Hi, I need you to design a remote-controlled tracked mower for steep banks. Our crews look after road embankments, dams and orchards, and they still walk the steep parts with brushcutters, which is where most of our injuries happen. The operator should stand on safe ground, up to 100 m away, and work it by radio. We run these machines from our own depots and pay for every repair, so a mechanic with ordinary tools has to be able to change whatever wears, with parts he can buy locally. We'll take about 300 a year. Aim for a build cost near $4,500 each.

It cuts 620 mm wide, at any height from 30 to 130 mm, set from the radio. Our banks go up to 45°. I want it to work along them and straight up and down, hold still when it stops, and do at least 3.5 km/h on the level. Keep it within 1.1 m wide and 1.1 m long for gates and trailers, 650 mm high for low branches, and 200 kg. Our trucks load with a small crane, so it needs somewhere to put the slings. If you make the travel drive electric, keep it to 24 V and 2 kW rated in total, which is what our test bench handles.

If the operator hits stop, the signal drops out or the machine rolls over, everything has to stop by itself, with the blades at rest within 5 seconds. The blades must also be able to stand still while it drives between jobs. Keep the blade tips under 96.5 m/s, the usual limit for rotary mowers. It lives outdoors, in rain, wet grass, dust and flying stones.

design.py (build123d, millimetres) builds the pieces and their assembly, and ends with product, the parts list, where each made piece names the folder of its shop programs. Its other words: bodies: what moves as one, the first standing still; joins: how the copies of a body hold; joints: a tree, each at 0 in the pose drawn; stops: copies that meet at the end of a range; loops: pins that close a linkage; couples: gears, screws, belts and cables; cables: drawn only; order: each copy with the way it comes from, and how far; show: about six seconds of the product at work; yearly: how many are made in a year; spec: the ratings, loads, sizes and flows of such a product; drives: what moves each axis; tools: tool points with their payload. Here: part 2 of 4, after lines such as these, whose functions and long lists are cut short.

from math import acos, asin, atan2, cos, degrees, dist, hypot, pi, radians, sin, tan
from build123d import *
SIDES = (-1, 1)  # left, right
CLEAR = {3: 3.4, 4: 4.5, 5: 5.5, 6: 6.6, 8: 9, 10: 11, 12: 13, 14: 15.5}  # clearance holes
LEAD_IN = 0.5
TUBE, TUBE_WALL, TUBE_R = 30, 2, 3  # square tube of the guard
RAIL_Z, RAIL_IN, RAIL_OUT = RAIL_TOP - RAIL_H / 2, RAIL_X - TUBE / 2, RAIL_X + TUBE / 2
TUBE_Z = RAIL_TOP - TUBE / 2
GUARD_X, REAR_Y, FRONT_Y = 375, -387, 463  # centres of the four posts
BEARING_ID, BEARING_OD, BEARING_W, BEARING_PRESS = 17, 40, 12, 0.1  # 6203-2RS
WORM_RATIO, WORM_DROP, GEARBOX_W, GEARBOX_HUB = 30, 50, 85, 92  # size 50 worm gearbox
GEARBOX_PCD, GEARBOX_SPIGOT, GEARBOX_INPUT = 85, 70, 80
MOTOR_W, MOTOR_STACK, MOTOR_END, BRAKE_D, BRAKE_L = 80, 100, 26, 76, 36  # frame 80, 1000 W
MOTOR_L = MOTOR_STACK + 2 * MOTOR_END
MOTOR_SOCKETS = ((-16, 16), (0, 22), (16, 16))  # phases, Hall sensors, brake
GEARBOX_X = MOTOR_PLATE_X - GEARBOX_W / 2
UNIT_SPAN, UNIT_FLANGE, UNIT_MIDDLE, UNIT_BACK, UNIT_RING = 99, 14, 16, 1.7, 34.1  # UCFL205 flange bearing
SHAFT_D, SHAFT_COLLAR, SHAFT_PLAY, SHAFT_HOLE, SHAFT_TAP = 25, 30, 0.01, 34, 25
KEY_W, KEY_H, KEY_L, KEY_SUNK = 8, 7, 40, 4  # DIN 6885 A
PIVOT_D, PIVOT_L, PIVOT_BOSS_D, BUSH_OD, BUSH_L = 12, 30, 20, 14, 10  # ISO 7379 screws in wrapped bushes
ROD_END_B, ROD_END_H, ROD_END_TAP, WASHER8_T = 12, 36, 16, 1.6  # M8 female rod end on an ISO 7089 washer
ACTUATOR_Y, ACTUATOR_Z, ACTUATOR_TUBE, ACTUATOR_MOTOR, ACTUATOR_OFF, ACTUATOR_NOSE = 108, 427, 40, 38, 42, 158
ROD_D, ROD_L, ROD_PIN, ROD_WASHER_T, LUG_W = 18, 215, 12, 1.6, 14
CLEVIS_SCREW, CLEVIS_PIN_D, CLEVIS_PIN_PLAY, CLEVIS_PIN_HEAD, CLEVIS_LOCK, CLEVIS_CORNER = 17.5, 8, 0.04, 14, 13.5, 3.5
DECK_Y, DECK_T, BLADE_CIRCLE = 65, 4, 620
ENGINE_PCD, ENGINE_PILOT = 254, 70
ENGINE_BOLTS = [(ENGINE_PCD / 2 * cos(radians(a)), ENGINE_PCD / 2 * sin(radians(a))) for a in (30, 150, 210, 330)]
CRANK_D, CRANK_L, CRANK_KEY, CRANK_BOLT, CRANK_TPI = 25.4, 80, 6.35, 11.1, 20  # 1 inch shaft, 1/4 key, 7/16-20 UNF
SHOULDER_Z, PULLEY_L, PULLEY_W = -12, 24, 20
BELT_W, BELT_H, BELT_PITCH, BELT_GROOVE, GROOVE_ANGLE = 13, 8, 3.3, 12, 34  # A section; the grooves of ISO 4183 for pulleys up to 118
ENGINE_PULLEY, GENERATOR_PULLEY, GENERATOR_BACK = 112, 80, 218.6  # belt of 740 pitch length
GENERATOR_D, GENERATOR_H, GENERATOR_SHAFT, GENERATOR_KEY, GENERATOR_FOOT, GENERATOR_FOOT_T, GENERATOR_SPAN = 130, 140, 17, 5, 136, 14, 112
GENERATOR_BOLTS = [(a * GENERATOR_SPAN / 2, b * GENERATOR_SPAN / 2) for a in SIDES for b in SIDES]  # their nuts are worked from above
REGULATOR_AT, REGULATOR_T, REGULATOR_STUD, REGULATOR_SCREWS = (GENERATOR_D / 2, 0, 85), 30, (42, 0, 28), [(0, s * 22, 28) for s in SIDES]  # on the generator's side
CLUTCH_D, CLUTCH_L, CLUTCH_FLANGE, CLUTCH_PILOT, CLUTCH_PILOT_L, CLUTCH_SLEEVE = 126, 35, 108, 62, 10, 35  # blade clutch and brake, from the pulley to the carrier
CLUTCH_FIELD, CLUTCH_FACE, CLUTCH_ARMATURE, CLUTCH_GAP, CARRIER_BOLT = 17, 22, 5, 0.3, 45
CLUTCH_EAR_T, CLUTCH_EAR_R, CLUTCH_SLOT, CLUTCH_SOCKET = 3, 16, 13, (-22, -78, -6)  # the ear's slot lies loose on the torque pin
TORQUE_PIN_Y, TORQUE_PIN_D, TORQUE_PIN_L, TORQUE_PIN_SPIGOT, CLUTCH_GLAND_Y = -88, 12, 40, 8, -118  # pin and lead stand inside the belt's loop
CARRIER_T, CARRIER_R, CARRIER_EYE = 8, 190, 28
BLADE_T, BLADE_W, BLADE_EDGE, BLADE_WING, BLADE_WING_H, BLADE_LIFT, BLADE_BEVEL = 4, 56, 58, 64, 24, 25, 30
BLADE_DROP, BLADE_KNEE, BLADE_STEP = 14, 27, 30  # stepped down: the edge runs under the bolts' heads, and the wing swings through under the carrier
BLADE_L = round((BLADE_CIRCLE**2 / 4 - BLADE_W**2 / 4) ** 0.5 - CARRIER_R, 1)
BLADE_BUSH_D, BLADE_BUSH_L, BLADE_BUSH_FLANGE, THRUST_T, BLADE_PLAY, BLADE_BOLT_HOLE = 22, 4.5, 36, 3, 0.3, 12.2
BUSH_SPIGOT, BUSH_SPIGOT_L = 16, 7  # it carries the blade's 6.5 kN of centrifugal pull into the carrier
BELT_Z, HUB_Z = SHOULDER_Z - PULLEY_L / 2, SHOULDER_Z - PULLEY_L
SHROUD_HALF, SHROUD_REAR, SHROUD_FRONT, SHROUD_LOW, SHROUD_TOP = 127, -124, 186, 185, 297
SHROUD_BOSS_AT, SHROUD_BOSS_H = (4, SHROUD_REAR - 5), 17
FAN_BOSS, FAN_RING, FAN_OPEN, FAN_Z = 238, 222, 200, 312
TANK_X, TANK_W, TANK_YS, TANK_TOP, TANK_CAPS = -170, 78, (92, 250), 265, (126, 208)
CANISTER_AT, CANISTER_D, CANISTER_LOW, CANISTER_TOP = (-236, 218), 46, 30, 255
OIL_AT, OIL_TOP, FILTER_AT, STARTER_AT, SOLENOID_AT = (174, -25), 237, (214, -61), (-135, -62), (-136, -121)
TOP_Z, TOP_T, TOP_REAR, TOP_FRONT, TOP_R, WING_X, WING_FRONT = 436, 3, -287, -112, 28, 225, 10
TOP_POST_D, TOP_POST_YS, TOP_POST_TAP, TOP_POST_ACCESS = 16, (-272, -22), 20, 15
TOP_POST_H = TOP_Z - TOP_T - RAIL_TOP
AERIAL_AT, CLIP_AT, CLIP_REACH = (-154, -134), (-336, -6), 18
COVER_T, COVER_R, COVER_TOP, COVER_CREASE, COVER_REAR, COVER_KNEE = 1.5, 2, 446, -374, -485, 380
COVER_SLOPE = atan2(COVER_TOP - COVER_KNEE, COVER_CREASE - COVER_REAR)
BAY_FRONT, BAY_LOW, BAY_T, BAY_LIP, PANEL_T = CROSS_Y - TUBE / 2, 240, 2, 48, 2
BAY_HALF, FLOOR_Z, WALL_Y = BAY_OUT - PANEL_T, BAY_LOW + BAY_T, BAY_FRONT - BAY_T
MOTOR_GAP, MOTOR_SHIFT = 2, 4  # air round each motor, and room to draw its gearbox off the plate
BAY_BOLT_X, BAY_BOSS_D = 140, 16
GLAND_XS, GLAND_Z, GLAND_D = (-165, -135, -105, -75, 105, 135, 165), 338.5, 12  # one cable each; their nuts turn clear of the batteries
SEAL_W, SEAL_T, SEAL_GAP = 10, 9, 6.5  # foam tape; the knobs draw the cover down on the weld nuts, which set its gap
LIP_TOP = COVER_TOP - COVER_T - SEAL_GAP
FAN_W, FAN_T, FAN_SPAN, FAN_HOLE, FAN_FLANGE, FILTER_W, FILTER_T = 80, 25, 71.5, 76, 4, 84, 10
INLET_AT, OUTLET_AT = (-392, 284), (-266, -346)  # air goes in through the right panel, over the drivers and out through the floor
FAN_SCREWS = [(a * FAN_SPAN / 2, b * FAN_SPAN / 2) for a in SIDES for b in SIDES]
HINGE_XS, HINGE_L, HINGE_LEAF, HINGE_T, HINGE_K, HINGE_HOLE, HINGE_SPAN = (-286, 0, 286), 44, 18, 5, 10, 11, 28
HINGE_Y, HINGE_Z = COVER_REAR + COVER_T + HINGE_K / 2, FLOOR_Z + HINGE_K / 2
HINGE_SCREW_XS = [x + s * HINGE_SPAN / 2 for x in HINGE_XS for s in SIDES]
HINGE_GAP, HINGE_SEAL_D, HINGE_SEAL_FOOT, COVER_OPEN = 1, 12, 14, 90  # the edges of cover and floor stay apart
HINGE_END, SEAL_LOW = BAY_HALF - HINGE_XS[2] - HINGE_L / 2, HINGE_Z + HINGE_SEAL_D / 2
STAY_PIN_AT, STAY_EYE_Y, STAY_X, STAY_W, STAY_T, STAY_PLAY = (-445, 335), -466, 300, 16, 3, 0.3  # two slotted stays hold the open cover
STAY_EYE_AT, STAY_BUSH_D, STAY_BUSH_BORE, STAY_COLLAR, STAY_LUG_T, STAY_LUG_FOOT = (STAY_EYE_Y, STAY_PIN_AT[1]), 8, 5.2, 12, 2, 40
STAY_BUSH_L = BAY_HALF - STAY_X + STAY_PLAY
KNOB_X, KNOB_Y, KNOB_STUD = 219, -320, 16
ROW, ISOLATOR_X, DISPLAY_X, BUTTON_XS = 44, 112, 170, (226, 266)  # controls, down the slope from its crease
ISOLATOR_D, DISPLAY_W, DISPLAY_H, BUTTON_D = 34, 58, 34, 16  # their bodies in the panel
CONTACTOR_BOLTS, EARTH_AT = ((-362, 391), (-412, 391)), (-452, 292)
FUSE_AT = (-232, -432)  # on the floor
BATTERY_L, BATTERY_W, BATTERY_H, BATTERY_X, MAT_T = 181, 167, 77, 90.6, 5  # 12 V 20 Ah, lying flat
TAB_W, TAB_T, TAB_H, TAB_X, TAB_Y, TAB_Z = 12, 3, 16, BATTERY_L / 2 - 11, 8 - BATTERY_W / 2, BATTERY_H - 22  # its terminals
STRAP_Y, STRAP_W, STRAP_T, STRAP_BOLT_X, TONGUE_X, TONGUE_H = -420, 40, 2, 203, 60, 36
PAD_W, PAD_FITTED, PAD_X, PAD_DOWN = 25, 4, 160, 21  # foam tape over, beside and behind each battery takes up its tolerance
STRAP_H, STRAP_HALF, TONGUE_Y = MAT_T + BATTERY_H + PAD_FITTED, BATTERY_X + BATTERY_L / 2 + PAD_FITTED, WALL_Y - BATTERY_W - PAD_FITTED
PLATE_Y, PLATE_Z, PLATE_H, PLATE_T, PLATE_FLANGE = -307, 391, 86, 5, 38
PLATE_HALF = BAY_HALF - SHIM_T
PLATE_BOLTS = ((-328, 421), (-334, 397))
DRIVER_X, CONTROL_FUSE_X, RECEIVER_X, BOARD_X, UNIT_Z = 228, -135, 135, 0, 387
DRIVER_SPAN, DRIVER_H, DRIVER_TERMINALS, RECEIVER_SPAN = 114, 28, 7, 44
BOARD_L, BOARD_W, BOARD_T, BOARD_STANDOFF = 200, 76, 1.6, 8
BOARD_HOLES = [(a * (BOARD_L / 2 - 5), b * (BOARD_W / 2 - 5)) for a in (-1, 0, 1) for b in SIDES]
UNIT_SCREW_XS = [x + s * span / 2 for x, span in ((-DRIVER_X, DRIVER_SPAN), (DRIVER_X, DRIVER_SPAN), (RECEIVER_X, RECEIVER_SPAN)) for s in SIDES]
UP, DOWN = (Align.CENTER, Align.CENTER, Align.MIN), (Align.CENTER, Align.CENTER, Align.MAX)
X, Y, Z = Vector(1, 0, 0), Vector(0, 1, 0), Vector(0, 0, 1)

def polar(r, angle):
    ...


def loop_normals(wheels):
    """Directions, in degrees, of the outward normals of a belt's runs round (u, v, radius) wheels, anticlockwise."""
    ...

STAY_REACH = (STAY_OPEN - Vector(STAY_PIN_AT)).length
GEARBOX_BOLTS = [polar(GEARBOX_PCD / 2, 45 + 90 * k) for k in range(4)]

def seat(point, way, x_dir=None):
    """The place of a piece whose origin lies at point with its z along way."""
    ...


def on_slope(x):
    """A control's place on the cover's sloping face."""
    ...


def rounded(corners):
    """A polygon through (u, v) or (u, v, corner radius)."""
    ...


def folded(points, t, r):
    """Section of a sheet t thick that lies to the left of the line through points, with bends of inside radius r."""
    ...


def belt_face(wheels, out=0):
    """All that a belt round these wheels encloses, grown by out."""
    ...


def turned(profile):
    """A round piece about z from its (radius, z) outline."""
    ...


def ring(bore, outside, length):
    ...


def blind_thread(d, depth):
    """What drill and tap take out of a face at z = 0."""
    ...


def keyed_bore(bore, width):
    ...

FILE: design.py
def make_torque_pin():
    """It keeps the clutch's field from turning; z = 0 is welded against the deck's underside."""
    r, spigot, top, c = TORQUE_PIN_D / 2, TORQUE_PIN_SPIGOT / 2 - 0.1, DECK_T - 1, 1
    return turned([(0, -TORQUE_PIN_L), (r - c, -TORQUE_PIN_L), (r, c - TORQUE_PIN_L), (r, 0), (spigot, 0), (spigot, top - LEAD_IN), (spigot - LEAD_IN, top), (0, top)])


def make_blade_carrier():
    with BuildPart() as carrier:
        with BuildSketch():
            for s in SIDES:
                add(belt_face([(0, 0, CLUTCH_D / 2), (s * CARRIER_R, 0, CARRIER_EYE)]))
            Circle(CLUTCH_PILOT / 2 + 0.1, mode=Mode.SUBTRACT)
            with GridLocations(0, 2 * CARRIER_BOLT, 1, 2):
                Circle(CLEAR[10] / 2, mode=Mode.SUBTRACT)
            with GridLocations(2 * CARRIER_R, 0, 2, 1):
                Circle(BUSH_SPIGOT / 2, mode=Mode.SUBTRACT)
        extrude(amount=CARRIER_T)
    return carrier.part


def make_blade():
    """It swings about z, points along x and cuts toward -y; z = 0 is the cutting plane."""
    half, r = BLADE_W / 2, 3 * BLADE_T
    foot, knee = BLADE_KNEE + BLADE_DROP / tan(radians(BLADE_STEP)), half + 2 + (r + BLADE_T) * tan(radians(BLADE_LIFT / 2))
    wing = polar(BLADE_WING_H, BLADE_LIFT)
    with BuildPart() as blade:
        extrude(Plane.XZ * folded([(0, BLADE_DROP), (BLADE_KNEE, BLADE_DROP), (foot, 0), (BLADE_L, 0)], BLADE_T, r), half, both=True)
        with BuildSketch(Plane.XY.offset(BLADE_DROP)):
            Circle(half)
            Rectangle(BLADE_W, BLADE_W, align=(Align.MAX, Align.CENTER), mode=Mode.INTERSECT)
        extrude(amount=BLADE_T)
        Hole((BLADE_BUSH_D + BLADE_PLAY) / 2)
        extrude(Plane.YZ.offset(BLADE_WING) * folded([(0, 0), (knee, 0), (knee + wing[0], wing[1])], BLADE_T, r), BLADE_L - BLADE_WING - 6)
        ground = (BLADE_T + 1) / tan(radians(BLADE_BEVEL))
        extrude(Plane.YZ.offset(BLADE_EDGE) * rounded([(-half, 0), (ground - half, BLADE_T + 1), (-half, BLADE_T + 1)]), BLADE_L, mode=Mode.SUBTRACT)
    return blade.part


def make_blade_bush():
    r, flange, spigot, bore, c = BLADE_BUSH_D / 2, BLADE_BUSH_FLANGE / 2, BUSH_SPIGOT / 2 - 0.04, BLADE_BOLT_HOLE / 2, 0.3
    shoulder = BLADE_BUSH_L + THRUST_T
    end = shoulder + BUSH_SPIGOT_L
    return turned([(bore, -THRUST_T), (flange, -THRUST_T), (flange, 0), (r, 0), (r, shoulder - c), (r - c, shoulder), (spigot, shoulder), (spigot, end - c), (spigot - c, end), (bore, end)])


def make_v_belt():
    """Its flanks, 40 degrees when straight, are drawn as they close in the grooves"""
    wheels = [(0, 0, ENGINE_PULLEY / 2), (0, -GENERATOR_BACK, GENERATOR_PULLEY / 2)]
    low, inner = BELT_W / 2 - BELT_H * tan(radians(GROOVE_ANGLE / 2)), BELT_PITCH - BELT_H
    normal = loop_normals(wheels)[0]
    with BuildPart() as belt:
        section = Plane(polar(ENGINE_PULLEY / 2, normal), x_dir=polar(1, normal), z_dir=polar(1, normal + 90))
        sweep(section * rounded([(BELT_PITCH, -BELT_W / 2), (BELT_PITCH, BELT_W / 2), (inner, low), (inner, -low)]), belt_face(wheels).wire())
    return belt.part


# ======================================================================== top plate, bay and cover
def make_top_plate():
    half = [(RAIL_OUT, TOP_REAR, TOP_R), (RAIL_OUT, WING_FRONT, 3), (WING_X, WING_FRONT, 3), (WING_X, TOP_FRONT, 5)]
    with BuildPart() as plate:
        extrude(rounded(half + [(-u, v, r) for u, v, r in half[::-1]]), TOP_T)
        with Locations(AERIAL_AT):
            Hole(5.1)
        with Locations(CLIP_AT):
            Hole(CLEAR[5] / 2)
    return plate.part


def make_plate_post():
    with BuildPart() as post:
        Cylinder(TOP_POST_D / 2, TOP_POST_H, align=UP)
        with Locations(seat((0, 0, 0), -Z)):
            add(blind_thread(8, TOP_POST_TAP), mode=Mode.SUBTRACT)
    return post.part


def air_opening():
    with BuildSketch() as opening:
        Circle(FAN_HOLE / 2)
        with Locations(*FAN_SCREWS):
            Circle(CLEAR[4] / 2)
    return opening.sketch


def inside_cover(gap):
    """Top, crease, knee and rear of an outline so far from the cover's inner face."""
    inset = COVER_T + gap
    return COVER_TOP - inset, COVER_CREASE + inset * tan(COVER_SLOPE / 2), COVER_KNEE - inset * tan((pi / 2 - COVER_SLOPE) / 2), COVER_REAR + inset


def make_bay_tray():
    with BuildPart() as tray:
        extrude(Plane.YZ * folded([(HINGE_Y + HINGE_GAP, BAY_LOW), (BAY_FRONT, BAY_LOW), (BAY_FRONT, LIP_TOP), (BAY_FRONT - BAY_LIP, LIP_TOP)], BAY_T, BAY_T), BAY_HALF, both=True)
        with BuildSketch(Plane.XZ.offset(-BAY_FRONT)):
            with Locations(*[(s * (GEARBOX_X - MOTOR_SHIFT / 2), RAIL_Z - WORM_DROP) for s in SIDES]):
                RectangleRounded(MOTOR_W + 2 * MOTOR_GAP + MOTOR_SHIFT, MOTOR_W + 2 * MOTOR_GAP, 12)
            with Locations(*[(s * BAY_BOLT_X, TUBE_Z) for s in SIDES]):
                Circle(CLEAR[8] / 2)
            with Locations(*[(x, GLAND_Z) for x in GLAND_XS]):
                Circle(GLAND_D / 2 + 0.1)
        extrude(amount=BAY_T, mode=Mode.SUBTRACT)
        with BuildSketch(Plane.XY.offset(BAY_LOW)):
            with Locations(*[(x, HINGE_Y + HINGE_HOLE) for x in HINGE_SCREW_XS], FUSE_AT):
                Circle(CLEAR[5] / 2)
            with Locations(*[(s * STRAP_BOLT_X, STRAP_Y) for s in SIDES]):
                Circle(CLEAR[6] / 2)
            with Locations(OUTLET_AT):
                add(air_opening())
        extrude(amount=BAY_T, mode=Mode.SUBTRACT)
        with Locations(*[(s * KNOB_X, KNOB_Y, LIP_TOP) for s in SIDES]):
            Cylinder(CLEAR[8] / 2, BAY_T, align=DOWN, mode=Mode.SUBTRACT)
    return tray.part

def side_panel(holes):
    """Seen from the right: x forward, y up. It follows the cover's inside, and its edge presses into the seal."""
    top, crease, knee, rear = inside_cover(SEAL_GAP)
    heel = inside_cover(0.5)[3]
    with BuildPart() as panel:
        extrude(rounded([(BAY_FRONT, BAY_LOW, 2), (BAY_FRONT, top, 2), (crease, top, 4), (rear, knee, 4), (rear, SEAL_LOW, 1), (heel, SEAL_LOW), (heel, BAY_LOW + 10), (HINGE_Y + 4, BAY_LOW)]), PANEL_T)
        for at, d in [((REAR_Y, TUBE_Z), 8), (STAY_PIN_AT, 5), *[(at, 6) for at in PLATE_BOLTS], *holes]:
            with Locations(at):
                Hole(CLEAR[d] / 2)
    return panel.part


def make_left_panel():
    return side_panel([*[(at, 6) for at in CONTACTOR_BOLTS], (EARTH_AT, 8)])


def make_right_panel():
    with BuildPart() as panel:
        add(side_panel([]))
        extrude(Pos(INLET_AT) * air_opening(), PANEL_T, mode=Mode.SUBTRACT)
    return panel.part


def make_cover():
    with BuildPart() as cover:
        extrude(Plane.YZ * folded([(BAY_FRONT, COVER_TOP), (COVER_CREASE, COVER_TOP), (COVER_REAR, COVER_KNEE), (COVER_REAR, HINGE_Z + HINGE_GAP)], COVER_T, COVER_R), RAIL_IN, both=True)
        with Locations(*[(s * KNOB_X, KNOB_Y, COVER_TOP) for s in SIDES]):
            Hole(CLEAR[8] / 2, 2 * COVER_T)
        with Locations(*[seat((x, COVER_REAR, HINGE_Z + HINGE_HOLE), -Y) for x in HINGE_SCREW_XS]):
            Hole(CLEAR[5] / 2, 2 * COVER_T)
        for x, d in [(ISOLATOR_X, ISOLATOR_D), *[(x, BUTTON_D) for x in BUTTON_XS]]:
            with Locations(on_slope(x)):
                Hole(d / 2 + 0.1, 2 * COVER_T)
        with Locations(on_slope(DISPLAY_X)):
            Box(DISPLAY_W + 0.2, DISPLAY_H + 0.2, 4 * COVER_T, mode=Mode.SUBTRACT)
    return cover.part


def make_stay_lug():
    """Seen from the right, about the stay's eye."""
    back = COVER_REAR + COVER_T - STAY_EYE_Y
    with BuildPart() as lug:
        extrude(rounded([(back, -STAY_LUG_FOOT / 2), (STAY_W / 2, -STAY_W / 2, 6), (STAY_W / 2, STAY_W / 2, 6), (back, STAY_LUG_FOOT / 2)]), STAY_LUG_T)
        Hole(CLEAR[5] / 2)
    return lug.part


def make_stay():
    """Seen from the right, about its eye; the slot's far end stops the open cover."""
    near, far = STAY_PIN_AT[0] - STAY_EYE_Y - STAY_T, STAY_REACH - STAY_PLAY / 2
    with BuildPart() as stay:
        with BuildSketch():
            with Locations((far / 2, 0)):
                SlotCenterToCenter(far, STAY_W)
            Circle(STAY_BUSH_D / 2, mode=Mode.SUBTRACT)
            with Locations(((near + far) / 2, 0)):
                SlotCenterToCenter(far - near, STAY_BUSH_D, mode=Mode.SUBTRACT)
        extrude(amount=STAY_T)
    return stay.part


def make_stay_bush():
    """z = 0 bears on the panel or the lug."""
    r, collar, bore, shoulder = (STAY_BUSH_D - STAY_PLAY) / 2, STAY_COLLAR / 2, STAY_BUSH_BORE / 2, STAY_BUSH_L - STAY_T - 2 * STAY_PLAY
    return turned([(bore, 0), (collar, 0), (collar, shoulder), (r, shoulder), (r, STAY_BUSH_L), (bore, STAY_BUSH_L)])


def make_cover_seal():
    """Three lengths of tape, butted: along the cover's front edge and down both sides."""
    top, crease, knee, rear = inside_cover(0)
    front = BAY_FRONT - 2 * BAY_T
    with BuildPart() as seal:
        for s in SIDES:
            extrude(Plane.YZ.offset(s * (RAIL_IN - SEAL_W / 2)) * folded([(front, top), (crease, top), (rear, knee), (rear, SEAL_LOW)], SEAL_T, 1), SEAL_W / 2, both=True)
        with Locations((0, front - SEAL_W / 2, top)):
            Box(2 * RAIL_IN, SEAL_W, SEAL_T, align=DOWN)
        with Locations(*[(x, HINGE_Y, HINGE_Z) for x in HINGE_XS]):
            Box(HINGE_L, 2 * HINGE_LEAF, 2 * HINGE_LEAF, mode=Mode.SUBTRACT)  # trimmed round the hinges
    return seal.part


def hinge_seal(length):
    """Its foot sticks to the floor; its hollow bulb lies on the hinges' axis, x, drawn solid and as the cover squeezes it"""
    with BuildPart() as seal:
        with BuildSketch(Plane.YZ):
            Circle(HINGE_SEAL_D / 2)
            with Locations((HINGE_SEAL_FOOT / 2, -HINGE_K / 2)):
                Rectangle(HINGE_SEAL_FOOT, 4)
            split(bisect_by=Plane.XZ.offset(HINGE_K / 2), keep=Keep.BOTTOM)
        extrude(amount=length / 2, both=True)
    return seal.part


def make_motor_seal():
    """Tape wound round the motor's case, against the bay's wall; z is the motor's axis."""
    with BuildPart() as seal:
        with BuildSketch():
            RectangleRounded(MOTOR_W + 2 * SEAL_T, MOTOR_W + 2 * SEAL_T, 10 + SEAL_T)
            RectangleRounded(MOTOR_W, MOTOR_W, 10, mode=Mode.SUBTRACT)
        extrude(amount=SEAL_W)
        split(bisect_by=Plane.XZ.offset(RAIL_Z - WORM_DROP - TUBE_Z + TUBE / 2))  # drawn as the cross member squeezes it
    return seal.part


def make_electronics_plate():
    back = PLATE_Y - PLATE_FLANGE
    with BuildPart() as plate:
        extrude(Plane.XY.offset(PLATE_Z) * folded([(PLATE_HALF, back), (PLATE_HALF, PLATE_Y), (-PLATE_HALF, PLATE_Y), (-PLATE_HALF, back)], PLATE_T, PLATE_T + 1), PLATE_H / 2, both=True)
        with Locations(*[seat((0, y, z), X) for y, z in PLATE_BOLTS]):
            Hole(CLEAR[6] / 2)
        with Locations(*[seat((x, PLATE_Y, UNIT_Z), Y) for x in UNIT_SCREW_XS]):
            Hole(2)  # tapped M4
        with Locations(*[seat((BOARD_X + u, PLATE_Y, UNIT_Z + v), Y) for u, v in BOARD_HOLES]):
            Hole(1.5)  # tapped M3
        with Locations(seat((CONTROL_FUSE_X, PLATE_Y, UNIT_Z), Y)):
            Hole(CLEAR[5] / 2)
    return plate.part


def make_battery_strap():
    """z = 0 is the bay's floor, y = 0 the strap's middle."""
    half, top, foot = STRAP_HALF, STRAP_H, STRAP_BOLT_X + 12
    back = TONGUE_Y - STRAP_Y
    with BuildPart() as strap:
        extrude(Plane.XZ * folded([(-foot, 0), (-half, 0), (-half, top), (half, top), (half, 0), (foot, 0)], STRAP_T, STRAP_T), STRAP_W / 2, both=True)
        for s in SIDES:  # tongues behind the batteries
            extrude(Plane.YZ.offset(s * TONGUE_X) * folded([(back, top - TONGUE_H), (back, top), (0, top)], STRAP_T, STRAP_T), STRAP_W / 2, both=True)
        with GridLocations(2 * STRAP_BOLT_X, 0, 2, 1):
            Hole(CLEAR[6] / 2)
    return strap.part


def make_battery_mat():
    with BuildPart() as mat:
        with BuildSketch():
            RectangleRounded(2 * BATTERY_X + BATTERY_L, BATTERY_W - 10, 6)
        extrude(amount=MAT_T)
    return mat.part


def make_battery_pad():
    with BuildPart() as pad:
        with BuildSketch():
            Rectangle(PAD_W, STRAP_W - 4)
        extrude(amount=PAD_FITTED)  # 6 thick on the roll; drawn as the strap squeezes it
    return pad.part


def make_control_board():
    with BuildPart() as board:
        with BuildSketch():
            Rectangle(BOARD_L, BOARD_W)
            with Locations(*BOARD_HOLES):
                Circle(1.6, mode=Mode.SUBTRACT)
        extrude(amount=BOARD_T)
    return board.part


# ======================================================================== engine: 452 cc vertical-shaft single, bought complete
def shroud_plan(inset=0):
    half, rear, front = SHROUD_HALF - inset, SHROUD_REAR + inset, SHROUD_FRONT - inset
    return rounded([(-half, rear, 48 - inset), (half, rear, 58 - inset), (half, front, 70 - inset), (-half, front, 26 - inset)])


def make_engine_block():
    with BuildPart() as block:
        Cylinder(ENGINE_PILOT / 2, DECK_T, align=DOWN)
        for low, high, w, h, r in ((0, 16, 250, 160, 20), (16, SHROUD_LOW - 5, 190, 200, 60), (52, 60, 204, 214, 66)):  # foot, crankcase, sump flange
            with BuildSketch(Plane.XY.offset(low)):
                RectangleRounded(w, h, r)
            extrude(amount=high - low)
        extrude(Plane.XY.offset(SHROUD_LOW) * shroud_plan(), -5)  # the blower's back plate
        for starts, length, w, h, r in (([90], 125, 96, 96, 30), ([215], 30, 120, 112, 10), ([245], 27, 88, 78, 14), (range(112, 210, 9), 3, 128, 120, 14)):  # barrel, head, rocker cover, fins
            with BuildSketch(*[Plane((0, y, 115), x_dir=X, z_dir=Y) for y in starts]):
                RectangleRounded(w, h, r)
            extrude(amount=length)
        with Locations((TANK_X + TANK_W / 2, 230, 115)):
            Box(75, 20, 50, align=(Align.MIN, Align.CENTER, Align.CENTER))  # tank bracket
        extrude(Plane.XY.offset(45) * belt_face([(80, -20, 26), (*FILTER_AT, 28), (*OIL_AT, 21)]), 25)  # oil gallery
        extrude(Plane.XY.offset(50) * belt_face([(-80, -30, 20), (*STARTER_AT, 30)]), 10)  # starter's foot
        with Locations(*ENGINE_BOLTS):
            Cylinder(5, 16, align=UP, mode=Mode.SUBTRACT)  # tapped M10
        with Locations((0, 0, 60)):
            Cylinder(80, 105, align=UP, mode=Mode.SUBTRACT)  # crank chamber
        Hole(17.55)
    return block.part


def make_crankshaft():
    r = CRANK_D / 2 - 0.005
    with BuildPart() as crank:
        add(turned([(0, -CRANK_L), (r - 1, -CRANK_L), (r, 1 - CRANK_L), (r, SHOULDER_Z), (17.5, SHOULDER_Z), (17.5, 190), (98, 190), (98, 232), (22, 232), (22, 290), (0, 290)]))
        with Locations((0, 0, 60), (0, 0, 143)):
            Cylinder(68, 22, align=UP)  # crank webs
        with BuildSketch(Plane.XY.offset(232)):
            with PolarLocations(76, 18):
                Rectangle(40, 2.5, rotation=30)
        extrude(amount=48)  # cooling fan
        with Locations((0, 0, -CRANK_L)):
            Cylinder(CRANK_BOLT / 2, 32, align=UP, mode=Mode.SUBTRACT)
        with BuildSketch(Plane.YZ.offset(CRANK_D / 2 - 3.6)):
            with Locations((0, (SHOULDER_Z - CRANK_L) / 2)):
                SlotOverall(57, CRANK_KEY, rotation=90)
        extrude(amount=CRANK_KEY, mode=Mode.SUBTRACT)
    return crank.part


def make_engine_shroud():
    with BuildPart() as shroud:
        extrude(Plane.XY.offset(SHROUD_LOW) * shroud_plan(), SHROUD_TOP - SHROUD_LOW)
        chamfer(shroud.edges().group_by(Axis.Z)[-1], 13)
        add(turned([(0, SHROUD_TOP - 14), (FAN_BOSS / 2 + 2, SHROUD_TOP - 14), (FAN_BOSS / 2, FAN_Z, 6), (0, FAN_Z)]))
        extrude(Plane.XY.offset(SHROUD_LOW) * shroud_plan(3), SHROUD_TOP - SHROUD_LOW - 14, mode=Mode.SUBTRACT)
        Hole(FAN_OPEN / 2)
        with BuildSketch(Plane.XY.offset(SHROUD_TOP)):
            with Locations((12, 148)):
                RectangleRounded(84, 34, 4)  # lid of the air filter
            with Locations((-92, 125), (-86, 125)):
                Rectangle(1.5, 92, rotation=-10)  # seams of the intake duct
        extrude(amount=-1.5, mode=Mode.SUBTRACT)
        with Locations((*SHROUD_BOSS_AT, SHROUD_LOW)):
            Cylinder(7, SHROUD_BOSS_H, align=UP)
    return shroud.part


def make_shroud_screw():
    """Only its head is drawn"""
    return socketed([(0, 0), (4.5, 0), (4.5, 2), (3.5, 3), (0, 3)], 3, 2)


def make_fan_guard():
    with BuildPart() as guard:
        with BuildSketch(Plane.XY.offset(FAN_Z - 3)):
            for r in range(FAN_OPEN // 2, 28, -8):
                Circle(r)
                Circle(r - 2, mode=Mode.SUBTRACT)
        extrude(amount=5)
        with BuildSketch(Plane.XY.offset(FAN_Z)):
            with PolarLocations(FAN_OPEN / 4 + 9, 16, 7):
                Rectangle(FAN_OPEN / 2 - 20, 2.4)
            Circle(25)
        extrude(amount=4.5)
    return guard.part


def make_fan_ring():
    return turned([(FAN_OPEN / 2, FAN_Z), (FAN_RING / 2, FAN_Z), (FAN_RING / 2, FAN_Z + 5, 3), (FAN_OPEN / 2, FAN_Z + 5, 1)])


def make_fuel_tank():
    rear, front = TANK_YS
    with BuildPart() as tank:
        with BuildSketch(Plane.XY.offset(50)):
            with Locations((TANK_X, (rear + front) / 2)):
                RectangleRounded(TANK_W, front - rear, 14)
        extrude(amount=TANK_TOP - 50)
        chamfer(tank.edges().group_by(Axis.Z)[-1], 8)
        split(bisect_by=Plane((0, rear, 155), z_dir=(0, sin(radians(38)), cos(radians(38)))))  # sloping bottom
        with BuildSketch(Plane.XY.offset(TANK_TOP)):
            with Locations((TANK_X, sum(TANK_CAPS) / 2)):
                RectangleRounded(40, 122, 12)
        extrude(amount=3)
    return tank.part


def lobed_cap(d, height, lobes, notch):
    with BuildPart() as cap:
        Cylinder(d / 2, height, align=UP)
        fillet(cap.edges().group_by(Axis.Z)[-1], 3)
        with PolarLocations(d / 2 + notch * 0.6, lobes):
            Cylinder(notch, height, align=UP, mode=Mode.SUBTRACT)
    return cap.part


def make_tank_cap():
    return lobed_cap(40, 15, 6, 6)


def make_oil_cap():
    with BuildPart() as cap:
        add(lobed_cap(44, 18, 24, 1.5))
        with Locations((0, 0, 18)):
            Cylinder(16, 1.6, mode=Mode.SUBTRACT)  # sunken field
    return cap.part


def make_oil_tube():
    return turned([(0, 70), (14, 70), (14, 150), (18, 165), (18, OIL_TOP), (0, OIL_TOP)])


def make_oil_filter():
    return turned([(0, 70), (27, 70), (27, 145, 8), (0, 145)])


def make_canister():
    r, top = CANISTER_D / 2, CANISTER_TOP
    with BuildPart() as canister:
        add(turned([(0, CANISTER_LOW), (r - 2, CANISTER_LOW, 5), (r - 2, top - 32), (r, top - 30), (r, top, 2), (r - 5, top), (r - 5, top - 8), (0, top - 8)]))
        with Locations((0, 0, 130), (0, 0, 200)):
            Box(TANK_X - TANK_W / 2 - CANISTER_AT[0], 16, 16, align=(Align.MIN, Align.CENTER, Align.CENTER))  # clips on the tank
    return canister.part


def make_canister_valve():
    with BuildPart() as valve:
        Cylinder(15, 2, align=UP)
        with BuildSketch():
            RegularPolygon(7.5, 6)
        extrude(amount=12)
    return valve.part


def make_starter():
    with BuildPart() as starter:
        add(turned([(0, 60), (32, 60, 4), (32, 150, 4), (20, 150), (20, SHROUD_LOW - 5), (0, SHROUD_LOW - 5)]))
    return starter.part


def make_solenoid():
    """Coil can, flange, two M6 studs and the strap that holds it to the back plate."""
    with BuildPart() as solenoid:
        Cylinder(18, 30, align=DOWN)
        with BuildSketch():
            RectangleRounded(40, 30, 8)
        extrude(amount=12)
        with GridLocations(22, 0, 2, 1):
            Cylinder(3, 26, align=UP)
        extrude(Plane.XY.offset(-3) * belt_face([(0, 0, 10), (36, 26, 7)]), 3)
        with BuildSketch(Plane((20, 8, 0), x_dir=polar(1, -45), z_dir=polar(1, -135))):  # the strap's upright ear
            add(rounded([(-9, 0), (9, 0), (12, 18, 12), (9, 28, 8), (12, 46, 8), (-12, 46, 8)]))
            with Locations((0, 35)):
                Circle(2.5, mode=Mode.SUBTRACT)
        extrude(amount=2.5)
    return solenoid.part


def make_carburettor():
    """Beside the shroud; x = 0 lies against it."""
    with BuildPart() as carburettor:
        Box(26, 56, 30, align=(Align.MAX, Align.CENTER, Align.CENTER))
        fillet(carburettor.edges().filter_by(Axis.Y).group_by(Axis.X)[0], 9)
        with Locations((-19, 0, -10)):
            Cylinder(18, 36, align=DOWN)  # float bowl
        with Locations((-13, -14, 10), (-13, 14, 10)):
            Cylinder(5, 14, align=UP)  # throttle and choke spindles
    return carburettor.part


def make_silencer():
    with BuildPart() as silencer:
        with Locations(seat((25, 286, 44), X)):
            Cylinder(34, 210)
            fillet(silencer.edges().filter_by(GeomType.CIRCLE), 8)
        with Locations(seat((130, 286, 44), X)):
            Cylinder(11, 24)  # tail pipe
        with BuildLine() as pipe:
            FilletPolyline((60, 230, 115), (100, 230, 115), (100, 286, 44), radius=18)
        with BuildSketch(Plane((60, 230, 115), z_dir=X)):
            Circle(12)
        sweep(path=pipe.wire())
    return silencer.part


def make_generator():
    with BuildPart() as generator:
        with BuildSketch():
            RectangleRounded(GENERATOR_FOOT, GENERATOR_FOOT, (GENERATOR_FOOT - GENERATOR_SPAN) / 2)
            with Locations(*GENERATOR_BOLTS):
                Circle(6, mode=Mode.SUBTRACT)
        extrude(amount=GENERATOR_FOOT_T)
        add(turned([(0, GENERATOR_FOOT_T), (GENERATOR_D / 2 - 6, GENERATOR_FOOT_T), (GENERATOR_D / 2 - 6, GENERATOR_H, 10), (0, GENERATOR_H)]))
        with BuildSketch(Plane.XY.offset(30)):
            with PolarLocations(GENERATOR_D / 2 - 4, 24):
                Rectangle(8, 3)
        extrude(amount=GENERATOR_H - 45)
        with Locations(REGULATOR_AT):
            Box(20, 60, 70, align=(Align.MAX, Align.CENTER, Align.CENTER))  # the regulator's seat
            with Locations(*[seat(at, X) for at in REGULATOR_SCREWS]):
                add(turned([(0, 0), (2.5, 0), (2.5, REGULATOR_T), (4.5, REGULATOR_T), (4.5, REGULATOR_T + 4, 1), (0, REGULATOR_T + 4)]))  # its screws
        with BuildSketch(Plane.XY.offset(GENERATOR_H)):
            with PolarLocations(34, 16):
                SlotOverall(24, 5)  # the fan's inlet
        extrude(amount=-4, mode=Mode.SUBTRACT)
        with Locations((0, 0, 30)):
            Cylinder(40.5, 85, align=UP, mode=Mode.SUBTRACT)
        Cylinder(11.05, 130, align=UP, mode=Mode.SUBTRACT)
    return generator.part


def make_regulator():
    """Potted, in the generator's cooling air; x = 0 lies on its seat, and its case is the minus."""
    with BuildPart() as regulator:
        Box(REGULATOR_T, 74, 84, align=(Align.MIN, Align.CENTER, Align.CENTER))
        with Locations(*[(REGULATOR_T, y, -12) for y in range(-30, 31, 10)]):
            Box(36, 6, 60, mode=Mode.SUBTRACT)  # fins
        with Locations(*[seat(at, X) for at in REGULATOR_SCREWS]):
            Hole(CLEAR[5] / 2)
        with Locations(seat(REGULATOR_STUD, -X)):
            Cylinder(3, 14, align=UP)
    return regulator.part


def make_generator_rotor():
    r, end = GENERATOR_SHAFT / 2 - 0.005, HUB_Z + 1
    with BuildPart() as rotor:
        add(turned([(0, end), (r - LEAD_IN, end), (r, end + LEAD_IN), (r, SHOULDER_Z), (11, SHOULDER_Z), (11, 30.1), (40, 30.1), (40, 114.9), (11, 114.9), (11, 129), (0, 129)]))
        with Locations((0, 0, end)):
            Cylinder(3, 20, align=UP, mode=Mode.SUBTRACT)  # tapped M6
        with BuildSketch(Plane.YZ.offset(GENERATOR_SHAFT / 2 - 3)):
            with Locations((0, BELT_Z)):
                SlotOverall(20, GENERATOR_KEY, rotation=90)
        extrude(amount=GENERATOR_KEY, mode=Mode.SUBTRACT)
    return rotor.part


# ======================================================================== gearmotor, bought complete: x is the output axis
def worm_axis(y):
    return seat((0, y, -WORM_DROP), -Y)


def make_gearbox_housing():
    with BuildPart() as housing:
        extrude(Plane.YZ * rounded([(-55, -84, 10), (55, -84, 10), (55, 58, 24), (-55, 58, 24)]), 35, both=True)
        with Locations(seat((0, 0, 0), X)):
            Cylinder(50, GEARBOX_W)
            Cylinder(GEARBOX_SPIGOT / 2, GEARBOX_W + 5)
        with Locations(worm_axis(-50)):
            Cylinder(30, GEARBOX_INPUT - 50, align=UP)
        with BuildSketch(Plane(worm_axis(-GEARBOX_INPUT))):
            RectangleRounded(MOTOR_W, MOTOR_W, 10)
        extrude(amount=-10)
        with Locations(*[(x, 0, 58) for x in (-24, -12, 0, 12, 24)]):
            Box(5, 70, 10, mode=Mode.SUBTRACT)  # cooling ribs
        with Locations(seat((0, 0, 0), X)):
            Cylinder(42, 36, mode=Mode.SUBTRACT)
            Cylinder(31, GEARBOX_W + 5, mode=Mode.SUBTRACT)
        with Locations(worm_axis(45)):
            Cylinder(17.5, 45 + GEARBOX_INPUT, align=UP, mode=Mode.SUBTRACT)
        with Locations(*[seat((s * GEARBOX_W / 2, y, z), X * s) for s in SIDES for y, z in GEARBOX_BOLTS]):
            Cylinder(4, 14, align=DOWN, mode=Mode.SUBTRACT)  # tapped M8
    return housing.part


def make_output_bearing():
    """6908 with its lip seal."""
    return ring(40.1, 62, 20)


def make_worm_bearing():
    """6003."""
    return ring(17.1, 35, 10)


def make_worm_wheel():
    """The hollow output shaft with its bronze wheel, about z."""
    side = [(SHAFT_D / 2, GEARBOX_HUB / 2 - 1), (SHAFT_D / 2 + 1, GEARBOX_HUB / 2), (20, GEARBOX_HUB / 2), (20, 24.9), (24, 24.9), (24, 12), (38, 12)]
    with BuildPart() as wheel:
        add(turned(side + [(u, -v) for u, v in side[::-1]]))
        extrude(keyed_bore(SHAFT_D, KEY_W), GEARBOX_HUB, both=True, mode=Mode.SUBTRACT)
    return wheel.part


def make_worm():
    """About z, from its far end toward the motor."""
    return turned([(0, -44), (8.5, -44), (8.5, -33.9), (11.5, -33.9), (11.5, 49.9), (8.5, 49.9), (8.5, GEARBOX_INPUT - 2), (5.5, GEARBOX_INPUT - 2), (5.5, 54), (0, 54)])


def make_motor_case():
    """z = 0 is the flange; the Hall sensors lie in the rear end shield."""
    with BuildPart() as case:
        with BuildSketch():
            RectangleRounded(MOTOR_W, MOTOR_W, 10)
        extrude(amount=MOTOR_L)
        with Locations((0, 0, 14)):
            Cylinder(36, MOTOR_L - 28, align=UP, mode=Mode.SUBTRACT)
        Hole(7.55)
    return case.part


def make_motor_stator():
    return ring(41, 72, MOTOR_STACK)


def make_motor_rotor():
    return turned([(0, 54 - GEARBOX_INPUT), (5.5, 54 - GEARBOX_INPUT), (5.5, -2), (7.5, -2), (7.5, 14.1), (10, 14.1), (10, MOTOR_END), (20, MOTOR_END), (20, MOTOR_L - MOTOR_END), (10, MOTOR_L - MOTOR_END), (10, MOTOR_L - 14.1), (7.5, MOTOR_L - 14.1), (7.5, MOTOR_L), (5, MOTOR_L), (5, MOTOR_L + 16), (0, MOTOR_L + 16)])


def make_brake_body():
    """Coil, armature and cover of the spring-applied brake, with the sockets of the motor's leads."""
    with BuildPart() as brake:
        add(turned([(30, 0), (BRAKE_D / 2, 0), (BRAKE_D / 2, BRAKE_L, 3), (0, BRAKE_L), (0, 20), (10, 20), (10, 6), (30, 6)]))
        with Locations(*[(u, v, BRAKE_L) for u, v in MOTOR_SOCKETS]):
            Cylinder(6.5, 8, align=UP)
    return brake.part


def make_brake_disc():
    return turned([(5, 0.1), (28, 0.1), (28, 5.9), (9, 5.9), (9, 14), (5, 14)])


# ======================================================================== blade clutch and brake, bought complete: z = 0 bears on the pulley
def make_clutch_field():
    """The coil in its can, whose lip is the brake's face; its bearing is left out"""
    r, bore, top, lip = CLUTCH_D / 2, CLUTCH_SLEEVE / 2 + 0.05, -1, -CLUTCH_FACE - CLUTCH_ARMATURE - CLUTCH_GAP
    brake = CLUTCH_FLANGE / 2 + 1
    with BuildPart() as field:
        add(turned([(bore, top), (r, top), (r, lip - 2, 1.5), (brake, lip - 2), (brake, lip), (r - 2, lip), (r - 2, -CLUTCH_FIELD), (bore, -CLUTCH_FIELD)]))
        with BuildSketch(Plane.XY.offset(top)):
            add(belt_face([(0, 0, r - 8), (0, TORQUE_PIN_Y - 4, CLUTCH_EAR_R)]))
            Circle(bore, mode=Mode.SUBTRACT)
            with Locations((0, TORQUE_PIN_Y)):
                SlotCenterToCenter(6, CLUTCH_SLOT, rotation=90, mode=Mode.SUBTRACT)
        extrude(amount=-CLUTCH_EAR_T)
        with Locations(seat(CLUTCH_SOCKET, Y)):
            Cylinder(4, 21, align=UP)  # sealed two-pin socket
    return field.part


def make_clutch_rotor():
    """The keyed sleeve, which the crank bolt clamps, with the driving face."""
    bore, sleeve, rim, end, c = CRANK_D / 2, CLUTCH_SLEEVE / 2, CLUTCH_D / 2 - 3, -CLUTCH_L - CLUTCH_PILOT_L, LEAD_IN
    with BuildPart() as rotor:
        add(turned([(bore + c, 0), (sleeve, 0), (sleeve, -CLUTCH_FIELD - 0.1), (rim, -CLUTCH_FIELD - 0.1), (rim, -CLUTCH_FACE), (sleeve, -CLUTCH_FACE), (sleeve, end), (bore, end), (bore, -c)]))
        extrude(keyed_bore(CRANK_D, CRANK_KEY), end, mode=Mode.SUBTRACT)
    return rotor.part


def make_clutch_output():
    """Armature and blade flange, drawn engaged and in one with their leaf springs and the double-row bearing in the pilot"""
    bore, rim, flange, pilot, c = CLUTCH_SLEEVE / 2 + 0.05, CLUTCH_D / 2 - 3, CLUTCH_FLANGE / 2, CLUTCH_PILOT / 2, LEAD_IN
    back, end = -CLUTCH_FACE - CLUTCH_ARMATURE, 1 - CLUTCH_L - CLUTCH_PILOT_L
    with BuildPart() as output:
        add(turned([(bore, -CLUTCH_FACE), (rim, -CLUTCH_FACE), (rim, back), (flange, back), (flange, -CLUTCH_L), (pilot, -CLUTCH_L), (pilot, end + c), (pilot - c, end), (bore, end)]))
        with GridLocations(0, 2 * CARRIER_BOLT, 1, 2):
            Hole(5)  # tapped M10
    return output.part


# ======================================================================== other bought units
def make_actuator_housing():
    """The rear pin runs along z through the origin, the rod along x, and the motor lies at +z."""
    with BuildPart() as housing:
        with BuildSketch(Plane.YZ.offset(13)):
            with Locations((0, ACTUATOR_OFF / 2)):
                SlotCenterToCenter(ACTUATOR_OFF, ACTUATOR_TUBE + 2, rotation=90)
        extrude(amount=28)  # gear case
        fillet(housing.edges().group_by(Axis.X)[0], 3)
        with BuildSketch(Plane.YZ.offset(30)):
            with Locations((0, ACTUATOR_OFF / 2)):
                SlotCenterToCenter(ACTUATOR_OFF, ACTUATOR_TUBE + 4, rotation=90)
                SlotCenterToCenter(ACTUATOR_OFF, ACTUATOR_TUBE, rotation=90, mode=Mode.SUBTRACT)
        extrude(amount=1, mode=Mode.SUBTRACT)  # the seam of its lid
        with Locations((41, 0, ACTUATOR_OFF / 2)):
            Box(84, 14, 10, align=(Align.MIN, Align.CENTER, Align.CENTER))  # web between tube and motor
        with Locations(seat((41, 0, 0), X)):
            Cylinder(ACTUATOR_TUBE / 2, ACTUATOR_NOSE - 10 - 41, align=UP)
        with Locations(seat((41, 0, ACTUATOR_OFF), X)):
            add(turned([(0, 0), (ACTUATOR_MOTOR / 2, 0), (ACTUATOR_MOTOR / 2, 88, 4), (0, 88)]))
        add(turned([(0, -LUG_W / 2), (7, -LUG_W / 2), (8.5, 1.5 - LUG_W / 2), (8.5, LUG_W / 2 - 1.5), (7, LUG_W / 2), (0, LUG_W / 2)]))
        Box(14, 13.8, LUG_W, align=(Align.MIN, Align.CENTER, Align.CENTER))
        Cylinder(CLEVIS_PIN_D / 2 + 0.05, LUG_W, mode=Mode.SUBTRACT)
        with Locations(seat((17, 0, 0), X)):
            Cylinder(ROD_D / 2 + 0.05, ACTUATOR_NOSE, align=UP, mode=Mode.SUBTRACT)
        with Locations(*[seat((13, y, z), X) for y in (-12, 12) for z in (-7, ACTUATOR_OFF + 7)]):
            Cylinder(3, 6, mode=Mode.SUBTRACT)  # the lid's screws
    return housing.part


def make_actuator_wiper():
    return turned([(ROD_D / 2 + 0.05, 0), (ACTUATOR_TUBE / 2 + 0.5, 0), (ACTUATOR_TUBE / 2 + 0.5, 10, 3), (ROD_D / 2 + 0.05, 10)])


def make_actuator_rod():
    """Its eye runs along z through the origin."""
    with BuildPart() as rod:
        with Locations(seat((12, 0, 0), X)):
            Cylinder(ROD_D / 2, ROD_L + 12, align=DOWN)
        chamfer(rod.edges().group_by(Axis.X)[-1], 1.5)
        Hole(ROD_PIN / 2)
    return rod.part


def make_rod_end():
    with BuildPart() as body:
        with Locations(seat((0, 0, 0), Y)):
            Cylinder(11, 9)
        fillet(body.edges().filter_by(GeomType.CIRCLE), 1.3)
        with Locations((0, 0, -ROD_END_H)):
            Cylinder(6.25, ROD_END_H - 9.5, align=UP)
        with BuildSketch(Plane.XY.offset(-ROD_END_H)):
            RegularPolygon(7, 6, major_radius=False)
        extrude(amount=5)
        with Locations((0, 0, -ROD_END_H)):
            Cylinder(4, ROD_END_TAP, align=UP, mode=Mode.SUBTRACT)
        Sphere(7.97, mode=Mode.SUBTRACT)
    return body.part


def make_rod_end_ball():
    with BuildPart() as ball:
        Sphere(7.94)
        Box(16, ROD_END_B, 16, mode=Mode.INTERSECT)
        with Locations(seat((0, 0, 0), Y)):
            Hole(4)
    return ball.part

def make_flange_bearing_housing():
    with BuildPart() as housing:
        with BuildSketch():
            for s in SIDES:
                add(belt_face([(0, 0, 34), (s * UNIT_SPAN / 2, 0, 15.5)]))
        extrude(amount=UNIT_FLANGE)
        fillet(housing.edges().group_by(Axis.Z)[-1], 1.5)
        with Locations((0, 0, UNIT_FLANGE)):
            Cone(32, 31.28, 13, align=UP)
        with Locations(seat((0, 0, 21.5), polar(1, -50), Z)):  # grease nipple
            Cylinder(3.5, 38, align=UP)
            Cylinder(2.2, 42, align=UP)
        with Locations((0, 0, UNIT_MIDDLE)):
            Sphere(26.05, mode=Mode.SUBTRACT)
        Box(52.1, 17.6, 16, align=UP, mode=Mode.SUBTRACT)  # the insert goes in here, turned on edge
        Cylinder(29.24, 9.8, mode=Mode.SUBTRACT)
        with GridLocations(UNIT_SPAN, 0, 2, 1):
            Hole(8)
    return housing.part


def make_flange_bearing_outer_ring():
    with BuildPart() as outer:
        Sphere(26)
        Cylinder(30, 17, mode=Mode.INTERSECT)
        Hole(16.9)
        with Locations((0, 0, -8.5), (0, 0, 8.5)):
            Cylinder(22.34, 2.4, mode=Mode.SUBTRACT)  # the seals lie a little deep
    return outer.part


def make_flange_bearing_inner_ring():
    return ring(SHAFT_D, 33.7, UNIT_RING)


def make_bearing_outer_ring():
    return ring(24.5, BEARING_OD, BEARING_W)


def make_bearing_inner_ring():
    return ring(BEARING_ID, 24.4, BEARING_W)


def wrapped_bush(bore, outside):
    return turned([(bore / 2, 0), (outside / 2 - 0.2, 0), (outside / 2, 0.6), (outside / 2, BUSH_L - 0.6), (outside / 2 - 0.2, BUSH_L), (bore / 2, BUSH_L)])


def parallel_key(width, height, length):
    with BuildPart() as key:
        with BuildSketch():
            SlotOverall(length, width)
        extrude(amount=height)
        chamfer(key.edges().group_by(Axis.Z)[0] + key.edges().group_by(Axis.Z)[-1], 0.3)
    return key.part


def hinge_leaf(side, knuckles):
    """Open flat: the pin runs along x through the origin, the leaf's back lies below it."""
    pitch = HINGE_L / 3
    with BuildPart() as leaf:
        with Locations((0, side * (HINGE_LEAF + HINGE_K / 2 + 0.2) / 2, -HINGE_K / 2)):
            Box(HINGE_L, HINGE_LEAF - HINGE_K / 2 - 0.2, HINGE_T, align=UP)
        for k in knuckles:
            wide = pitch - 0.2 * (k == 0)
            with Locations((k * pitch, side * (HINGE_K / 4 + 0.2), -HINGE_K / 2)):
                Box(wide, HINGE_K / 2 + 0.4, HINGE_T, align=UP)
            with Locations(seat((k * pitch, 0, 0), X)):
                Cylinder(HINGE_K / 2, wide)
        with Locations(*[(s * HINGE_SPAN / 2, side * HINGE_HOLE) for s in SIDES]):
            Hole(2.5)  # tapped M5
        with Locations(seat((0, 0, 0), X)):
            Cylinder(2.5 if side > 0 else 2.53, HINGE_L, mode=Mode.ADD if side > 0 else Mode.SUBTRACT)
    return leaf.part


def make_hinge_fixed_leaf():
    return hinge_leaf(1, SIDES)


def make_hinge_moving_leaf():
    return hinge_leaf(-1, (0,))


def make_star_knob():
    with BuildPart() as knob:
        with BuildSketch(Plane.XY.offset(12)) as star:
            Circle(20)
            with PolarLocations(22, 6):
                Circle(6.5, mode=Mode.SUBTRACT)
            fillet(star.vertices(), 3)
        extrude(amount=15)
        with Locations((0, 0, 27 - 30)):
            Sphere(30, mode=Mode.INTERSECT)
        Cylinder(10, 12, align=UP)
        Cylinder(4, KNOB_STUD, align=DOWN)
    return knob.part


def make_isolator():
    """Rotary battery switch; the panel's face is z = 0."""
    with BuildPart() as switch:
        add(turned([(0, -36), (ISOLATOR_D / 2 - 1, -36), (ISOLATOR_D / 2 - 1, -12), (ISOLATOR_D / 2, -12), (ISOLATOR_D / 2, 0), (23.5, 0), (22.5, 5, 2), (5.05, 5), (5.05, -5.9), (7.05, -5.9), (7.05, -9.1), (0, -9.1)]))
        with Locations((-9, 0, -36), (9, 0, -36)):
            Cylinder(3, 12, align=DOWN)  # terminal studs
    return switch.part


def make_isolator_knob():
    with BuildPart() as knob:
        add(turned([(0, -9), (7, -9), (7, -6), (5, -6), (5, 5.1), (18, 5.1), (17, 11, 2), (0, 11)]))
        with BuildSketch(Plane.XY.offset(11)):
            Circle(14.5)
            Rectangle(40, 18, mode=Mode.INTERSECT)
        extrude(amount=5)
        fillet(knob.edges().group_by(Axis.Z)[-1], 1.5)
    return knob.part


def make_display():
    with BuildPart() as display:
        with BuildSketch():
            RectangleRounded(DISPLAY_W + 5, DISPLAY_H + 5, 2)
        extrude(amount=3)
        with Locations((0, 0, 3)):
            Box(DISPLAY_W - 4, DISPLAY_H - 4, 1.6, mode=Mode.SUBTRACT)  # window
        Box(DISPLAY_W, DISPLAY_H, 18, align=DOWN)
        for s in SIDES:  # catches behind the panel
            extrude(Plane.XZ * rounded([(s * (DISPLAY_W / 2 - 1), -COVER_T), (s * (DISPLAY_W / 2 + 0.6), -COVER_T), (s * DISPLAY_W / 2, -8), (s * (DISPLAY_W / 2 - 1), -8)]), 5, both=True)
            with Locations((s * (DISPLAY_W / 2 - 2), 0, -1)):
                Box(1.6, 12, 17, align=DOWN, mode=Mode.SUBTRACT)
    return display.part


def make_button_body():
    with BuildPart() as body:
        add(turned([(0, -26), (7, -26), (7, -15), (BUTTON_D / 2, -15), (BUTTON_D / 2, 0), (9, 0), (9, 1.2), (8.2, 2), (6.1, 2), (6.1, -3.1), (0, -3.1)]))
        with Locations((-4, 0, -26), (4, 0, -26)):
            Box(0.5, 2.8, 7, align=DOWN)
    return body.part


def make_button():
    return turned([(0, -0.5), (6, -0.5), (6, 2.3, 0.25), (0, 2.3)])


def make_aerial():
    return turned([(0, -12), (5, -12), (5, 0), (11, 0), (11, 5, 3), (0, 5)])


def make_battery():
    """Lying flat, its terminals in the two upper rear corners."""
    with BuildPart() as battery:
        Box(BATTERY_L, BATTERY_W, BATTERY_H, align=UP)
        fillet(battery.edges(), 3)
        with Locations(*[(s * TAB_X, TAB_Y, TAB_Z) for s in SIDES]):
            Box(24, 18, 24, align=UP, mode=Mode.SUBTRACT)
            Box(TAB_W, TAB_T, TAB_H, align=UP)
    return battery.part


def make_terminal_boot():
    """It covers a terminal with its lug and screw, which are left out"""
    with BuildPart() as boot:
        with BuildSketch():
            RectangleRounded(TAB_W + 6, 12, 3)
        extrude(amount=BATTERY_H - TAB_Z)
        Box(TAB_W, TAB_T, TAB_H, align=UP, mode=Mode.SUBTRACT)
        with Locations((0, 0, TAB_H)):
            Cylinder(3.2, TAB_H, align=UP, mode=Mode.SUBTRACT)
    return boot.part


def make_motor_driver():
    """A finned case, with a screw ear at each end and a row of terminals."""
    with BuildPart() as driver:
        Box(DRIVER_SPAN + 10, 74, 3, align=UP)
        Box(DRIVER_SPAN - 14, 74, DRIVER_H, align=UP)
        with Locations(*[(0, y, DRIVER_H) for y in range(-4, 36, 7)]):
            Box(DRIVER_SPAN, 4, 20, mode=Mode.SUBTRACT)
        with Locations((0, -26, DRIVER_H)):
            Box(DRIVER_SPAN - 24, 14, 6, align=UP)
            with GridLocations((DRIVER_SPAN - 24) / DRIVER_TERMINALS, 0, DRIVER_TERMINALS, 1):
                Cylinder(2.5, 8, align=UP)
        with GridLocations(DRIVER_SPAN, 0, 2, 1):
            Hole(CLEAR[4] / 2)
    return driver.part


def make_bay_fan():
    """z = 0 is the inlet; the impeller is drawn in one with the frame"""
    with BuildPart() as fan:
        with BuildSketch(Plane.XY, Plane.XY.offset(FAN_T - FAN_FLANGE)):
            RectangleRounded(FAN_W, FAN_W, 4)
        extrude(amount=FAN_FLANGE)
        Cylinder(FAN_W / 2 - 0.5, FAN_T, align=UP)
        extrude(air_opening(), FAN_T, mode=Mode.SUBTRACT)
        with Locations((0, 0, FAN_T)):
            Cylinder(17.5, FAN_T - 2, align=DOWN)
            Box(FAN_HOLE + 1, 3, 3, align=DOWN)  # struts
            Box(3, FAN_HOLE + 1, 3, align=DOWN)
        with Locations((0, 0, 11)):
            with PolarLocations(26, 7):
                Box(21, 18, 1.2, rotation=(40, 0, 0))
    return fan.part


def make_air_filter():
    """A slotted guard that holds a filter mat."""
    with BuildPart() as guard:
        with BuildSketch():
            RectangleRounded(FILTER_W, FILTER_W, 5)
        extrude(amount=FILTER_T)
        extrude(air_opening(), FILTER_T - 2, mode=Mode.SUBTRACT)
        with Locations(*[(u, v, FAN_FLANGE) for u, v in FAN_SCREWS]):
            Cylinder(4.2, FILTER_T, align=UP, mode=Mode.SUBTRACT)
        with BuildSketch(Plane.XY.offset(FILTER_T)):
            with GridLocations(0, 7, 1, 11):
                Rectangle(FAN_HOLE, 4.5)
            Circle(FAN_HOLE / 2 - 1, mode=Mode.INTERSECT)
        extrude(amount=-2, mode=Mode.SUBTRACT)
    return guard.part


def make_receiver():
    with BuildPart() as receiver:
        Box(RECEIVER_SPAN + 10, 14, 3, align=UP)
        Box(RECEIVER_SPAN - 14, 46, 15, align=UP)
        with Locations((0, -14, 15)):
            Box(22, 8, 5, align=UP)  # servo plugs
        with Locations((0, 12, 15)):
            Box(26, 18, 10, align=UP)  # stop relay
        with GridLocations(RECEIVER_SPAN, 0, 2, 1):
            Hole(CLEAR[4] / 2)
    return receiver.part


def make_contactor():
    span = dist(*CONTACTOR_BOLTS)
    with BuildPart() as contactor:
        with BuildSketch():
            SlotCenterToCenter(span, 18)
        extrude(amount=3)
        Cylinder(16.5, 46, align=UP)
        with GridLocations(18, 0, 2, 1):
            Cylinder(3, 58, align=UP)
        with GridLocations(span, 0, 2, 1):
            Hole(CLEAR[6] / 2)
    return contactor.part


def make_fuse_holder():
    with BuildPart() as holder:
        with BuildSketch():
            RectangleRounded(52, 22, 4)
        extrude(amount=20)
        with GridLocations(30, 0, 2, 1):
            Cylinder(2.5, 30, align=UP)
        with Locations((0, 0, 20)):
            Box(22, 12, 7, align=UP)  # the fuse link
        Cylinder(2.5, 12, align=UP, mode=Mode.SUBTRACT)  # M5 insert
    return holder.part


def make_gland():
    """The wall reaches from z = 0 down."""
    with BuildPart() as gland:
        add(turned([(0, -8), (GLAND_D / 2, -8), (GLAND_D / 2, 6), (7, 6), (7, 21, 3), (0, 21)]))
        add(hexagon(15, 5, d=GLAND_D))
        with Locations((0, 0, 6)):
            add(hexagon(15, 7, d=GLAND_D))
        Hole(3.5)
    return gland.part


def make_cable_clip():
    """Nylon P-clip; its screw is the z axis."""
    with BuildPart() as clip:
        with Locations((CLIP_REACH / 2 - 2.5, 0)):
            Box(CLIP_REACH + 5, 10, 2.4, align=UP)
        with Locations(seat((CLIP_REACH, 0, 4.3), Y)):
            Cylinder(4.2, 10)
            Cylinder(3.1, 10, mode=Mode.SUBTRACT)
        Hole(2.65)
    return clip.part


# ======================================================================== fasteners: origin on the bearing face, shank toward -z
HEXAGON = {6: (10, 4, 5.2), 8: (13, 5.3, 6.8), 12: (18, 7.5, 10.8), 14: (21, 8.8, 12.8)}  # ISO 4017 and 4032: flats, head, nut
FLANGE_HEAD = {5: (8, 5.4, 11.8, 1), 6: (10, 6.6, 14.2, 1.1), 8: (13, 8.1, 18, 1.2), 10: (15, 9.2, 22.3, 1.5), 12: (16, 11.5, 26.6, 1.8)}  # DIN 6921: flats, height, flange, its edge
FLANGE_NUT = {5: (8, 5, 11.8, 1), 6: (10, 6, 14.2, 1.1), 8: (13, 8, 17.9, 1.2), 10: (15, 10, 21.8, 1.5), 12: (18, 12, 26, 1.8)}  # DIN 6923
LOCK_NUT = {6: (10, 7.3, 14.2, 1.1)}  # DIN 6927


def hexagon(flats, height, flange=0, edge=0, d=0, length=0):
    """A hexagon with an optional flange; with length it is a bolt, without it a nut."""
    with BuildPart() as piece:
        with BuildSketch():
            RegularPolygon(flats / 2, 6, major_radius=False)
        extrude(amount=height)
        Cone(0.475 * flats + 1.732 * height, 0.475 * flats, height, align=UP, mode=Mode.INTERSECT)
        if flange:
            add(turned([(0, 0), (flange / 2, 0), (flange / 2, edge), (flats / 2 - 0.2, edge + 0.22 * (flange - flats)), (0, edge + 0.22 * (flange - flats))]))
        if length:
            add(shank(d, length))
        else:
            Hole(d / 2)
    return piece.part


def shank(d, length):
    return turned([(0, 0), (d / 2, 0), (d / 2, 0.6 - length), (d / 2 - 0.6, -length), (0, -length)])


def socketed(profile, key, depth):
    with BuildPart() as screw:
        add(turned(profile))
        with BuildSketch(Plane.XY.offset(max(p[1] for p in profile))):
            RegularPolygon(key / 2, 6, major_radius=False)
        extrude(amount=-depth, mode=Mode.SUBTRACT)
    return screw.part


def hex_bolt(d, length):
    return hexagon(*HEXAGON[d][:2], d=d, length=length)


def flange_bolt(d, length):
    return hexagon(*FLANGE_HEAD[d], d=d, length=length)


def lock_nut(d):
    return hexagon(*LOCK_NUT[d], d=d)


def flange_nut(d):
    return hexagon(*FLANGE_NUT[d], d=d)


def cap_screw(d, length):
    head, key = {6: (10, 5), 8: (13, 6)}[d]
    return socketed([(0, -length), (d / 2 - 0.6, -length), (d / 2, 0.6 - length), (d / 2, 0), (head / 2, 0), (head / 2, 0.9 * d), (head / 2 - 0.1 * d, d), (0, d)], key, 0.55 * d)


def button_screw(d, length):
    head, high, key = {3: (5.7, 1.65, 2), 4: (7.6, 2.2, 2.5), 5: (9.5, 2.75, 3)}[d]
    return socketed([(0, -length), (d / 2 - 0.5, -length), (d / 2, 0.5 - length), (d / 2, 0), (head / 2, 0), (head / 2, 0.7 * high, 0.6 * high), (0.22 * head, high), (0, high)], key, 0.55 * high)


def shoulder_screw(length):
    """ISO 7379, 12 mm with M10: the shoulder stands on z = 0."""
    r = PIVOT_D / 2 - 0.015
    return socketed([(0, -16), (4.1, -16), (5, -15.1), (5, -3), (3.95, -3), (3.95, 0), (r, 0), (r, length), (9, length), (9, length + 7.3), (8.3, length + 8), (0, length + 8)], 6, 4.9)


def make_carriage_bolt():
    """DIN 603, M8 x 30."""
    head, high = 20, 4.5
    dome = (head**2 / 4 + high**2) / (2 * high)
    with BuildPart() as bolt:
        with Locations((0, 0, high - dome)):
            Sphere(dome)
        split(bisect_by=Plane.XY)
        Box(8, 8, 5, align=DOWN)
        add(shank(8, 30))
    return bolt.part


def make_set_screw():
    return socketed([(0, -16), (2.4, -16), (3, -15.4), (3, 0), (0, 0)], 3, 4)


def make_standoff():
    with BuildPart() as standoff:
        with BuildSketch():
            RegularPolygon(2.75, 6, major_radius=False, rotation=30)
        extrude(amount=BOARD_STANDOFF)
        add(turned([(0, 0), (1.175, 0), (1.175, -0.75), (1.5, -0.75), (1.5, -5.7), (1.2, -6), (0, -6)]))
        with Locations((0, 0, BOARD_STANDOFF)):
            Cylinder(1.5, 6, align=DOWN, mode=Mode.SUBTRACT)
    return standoff.part
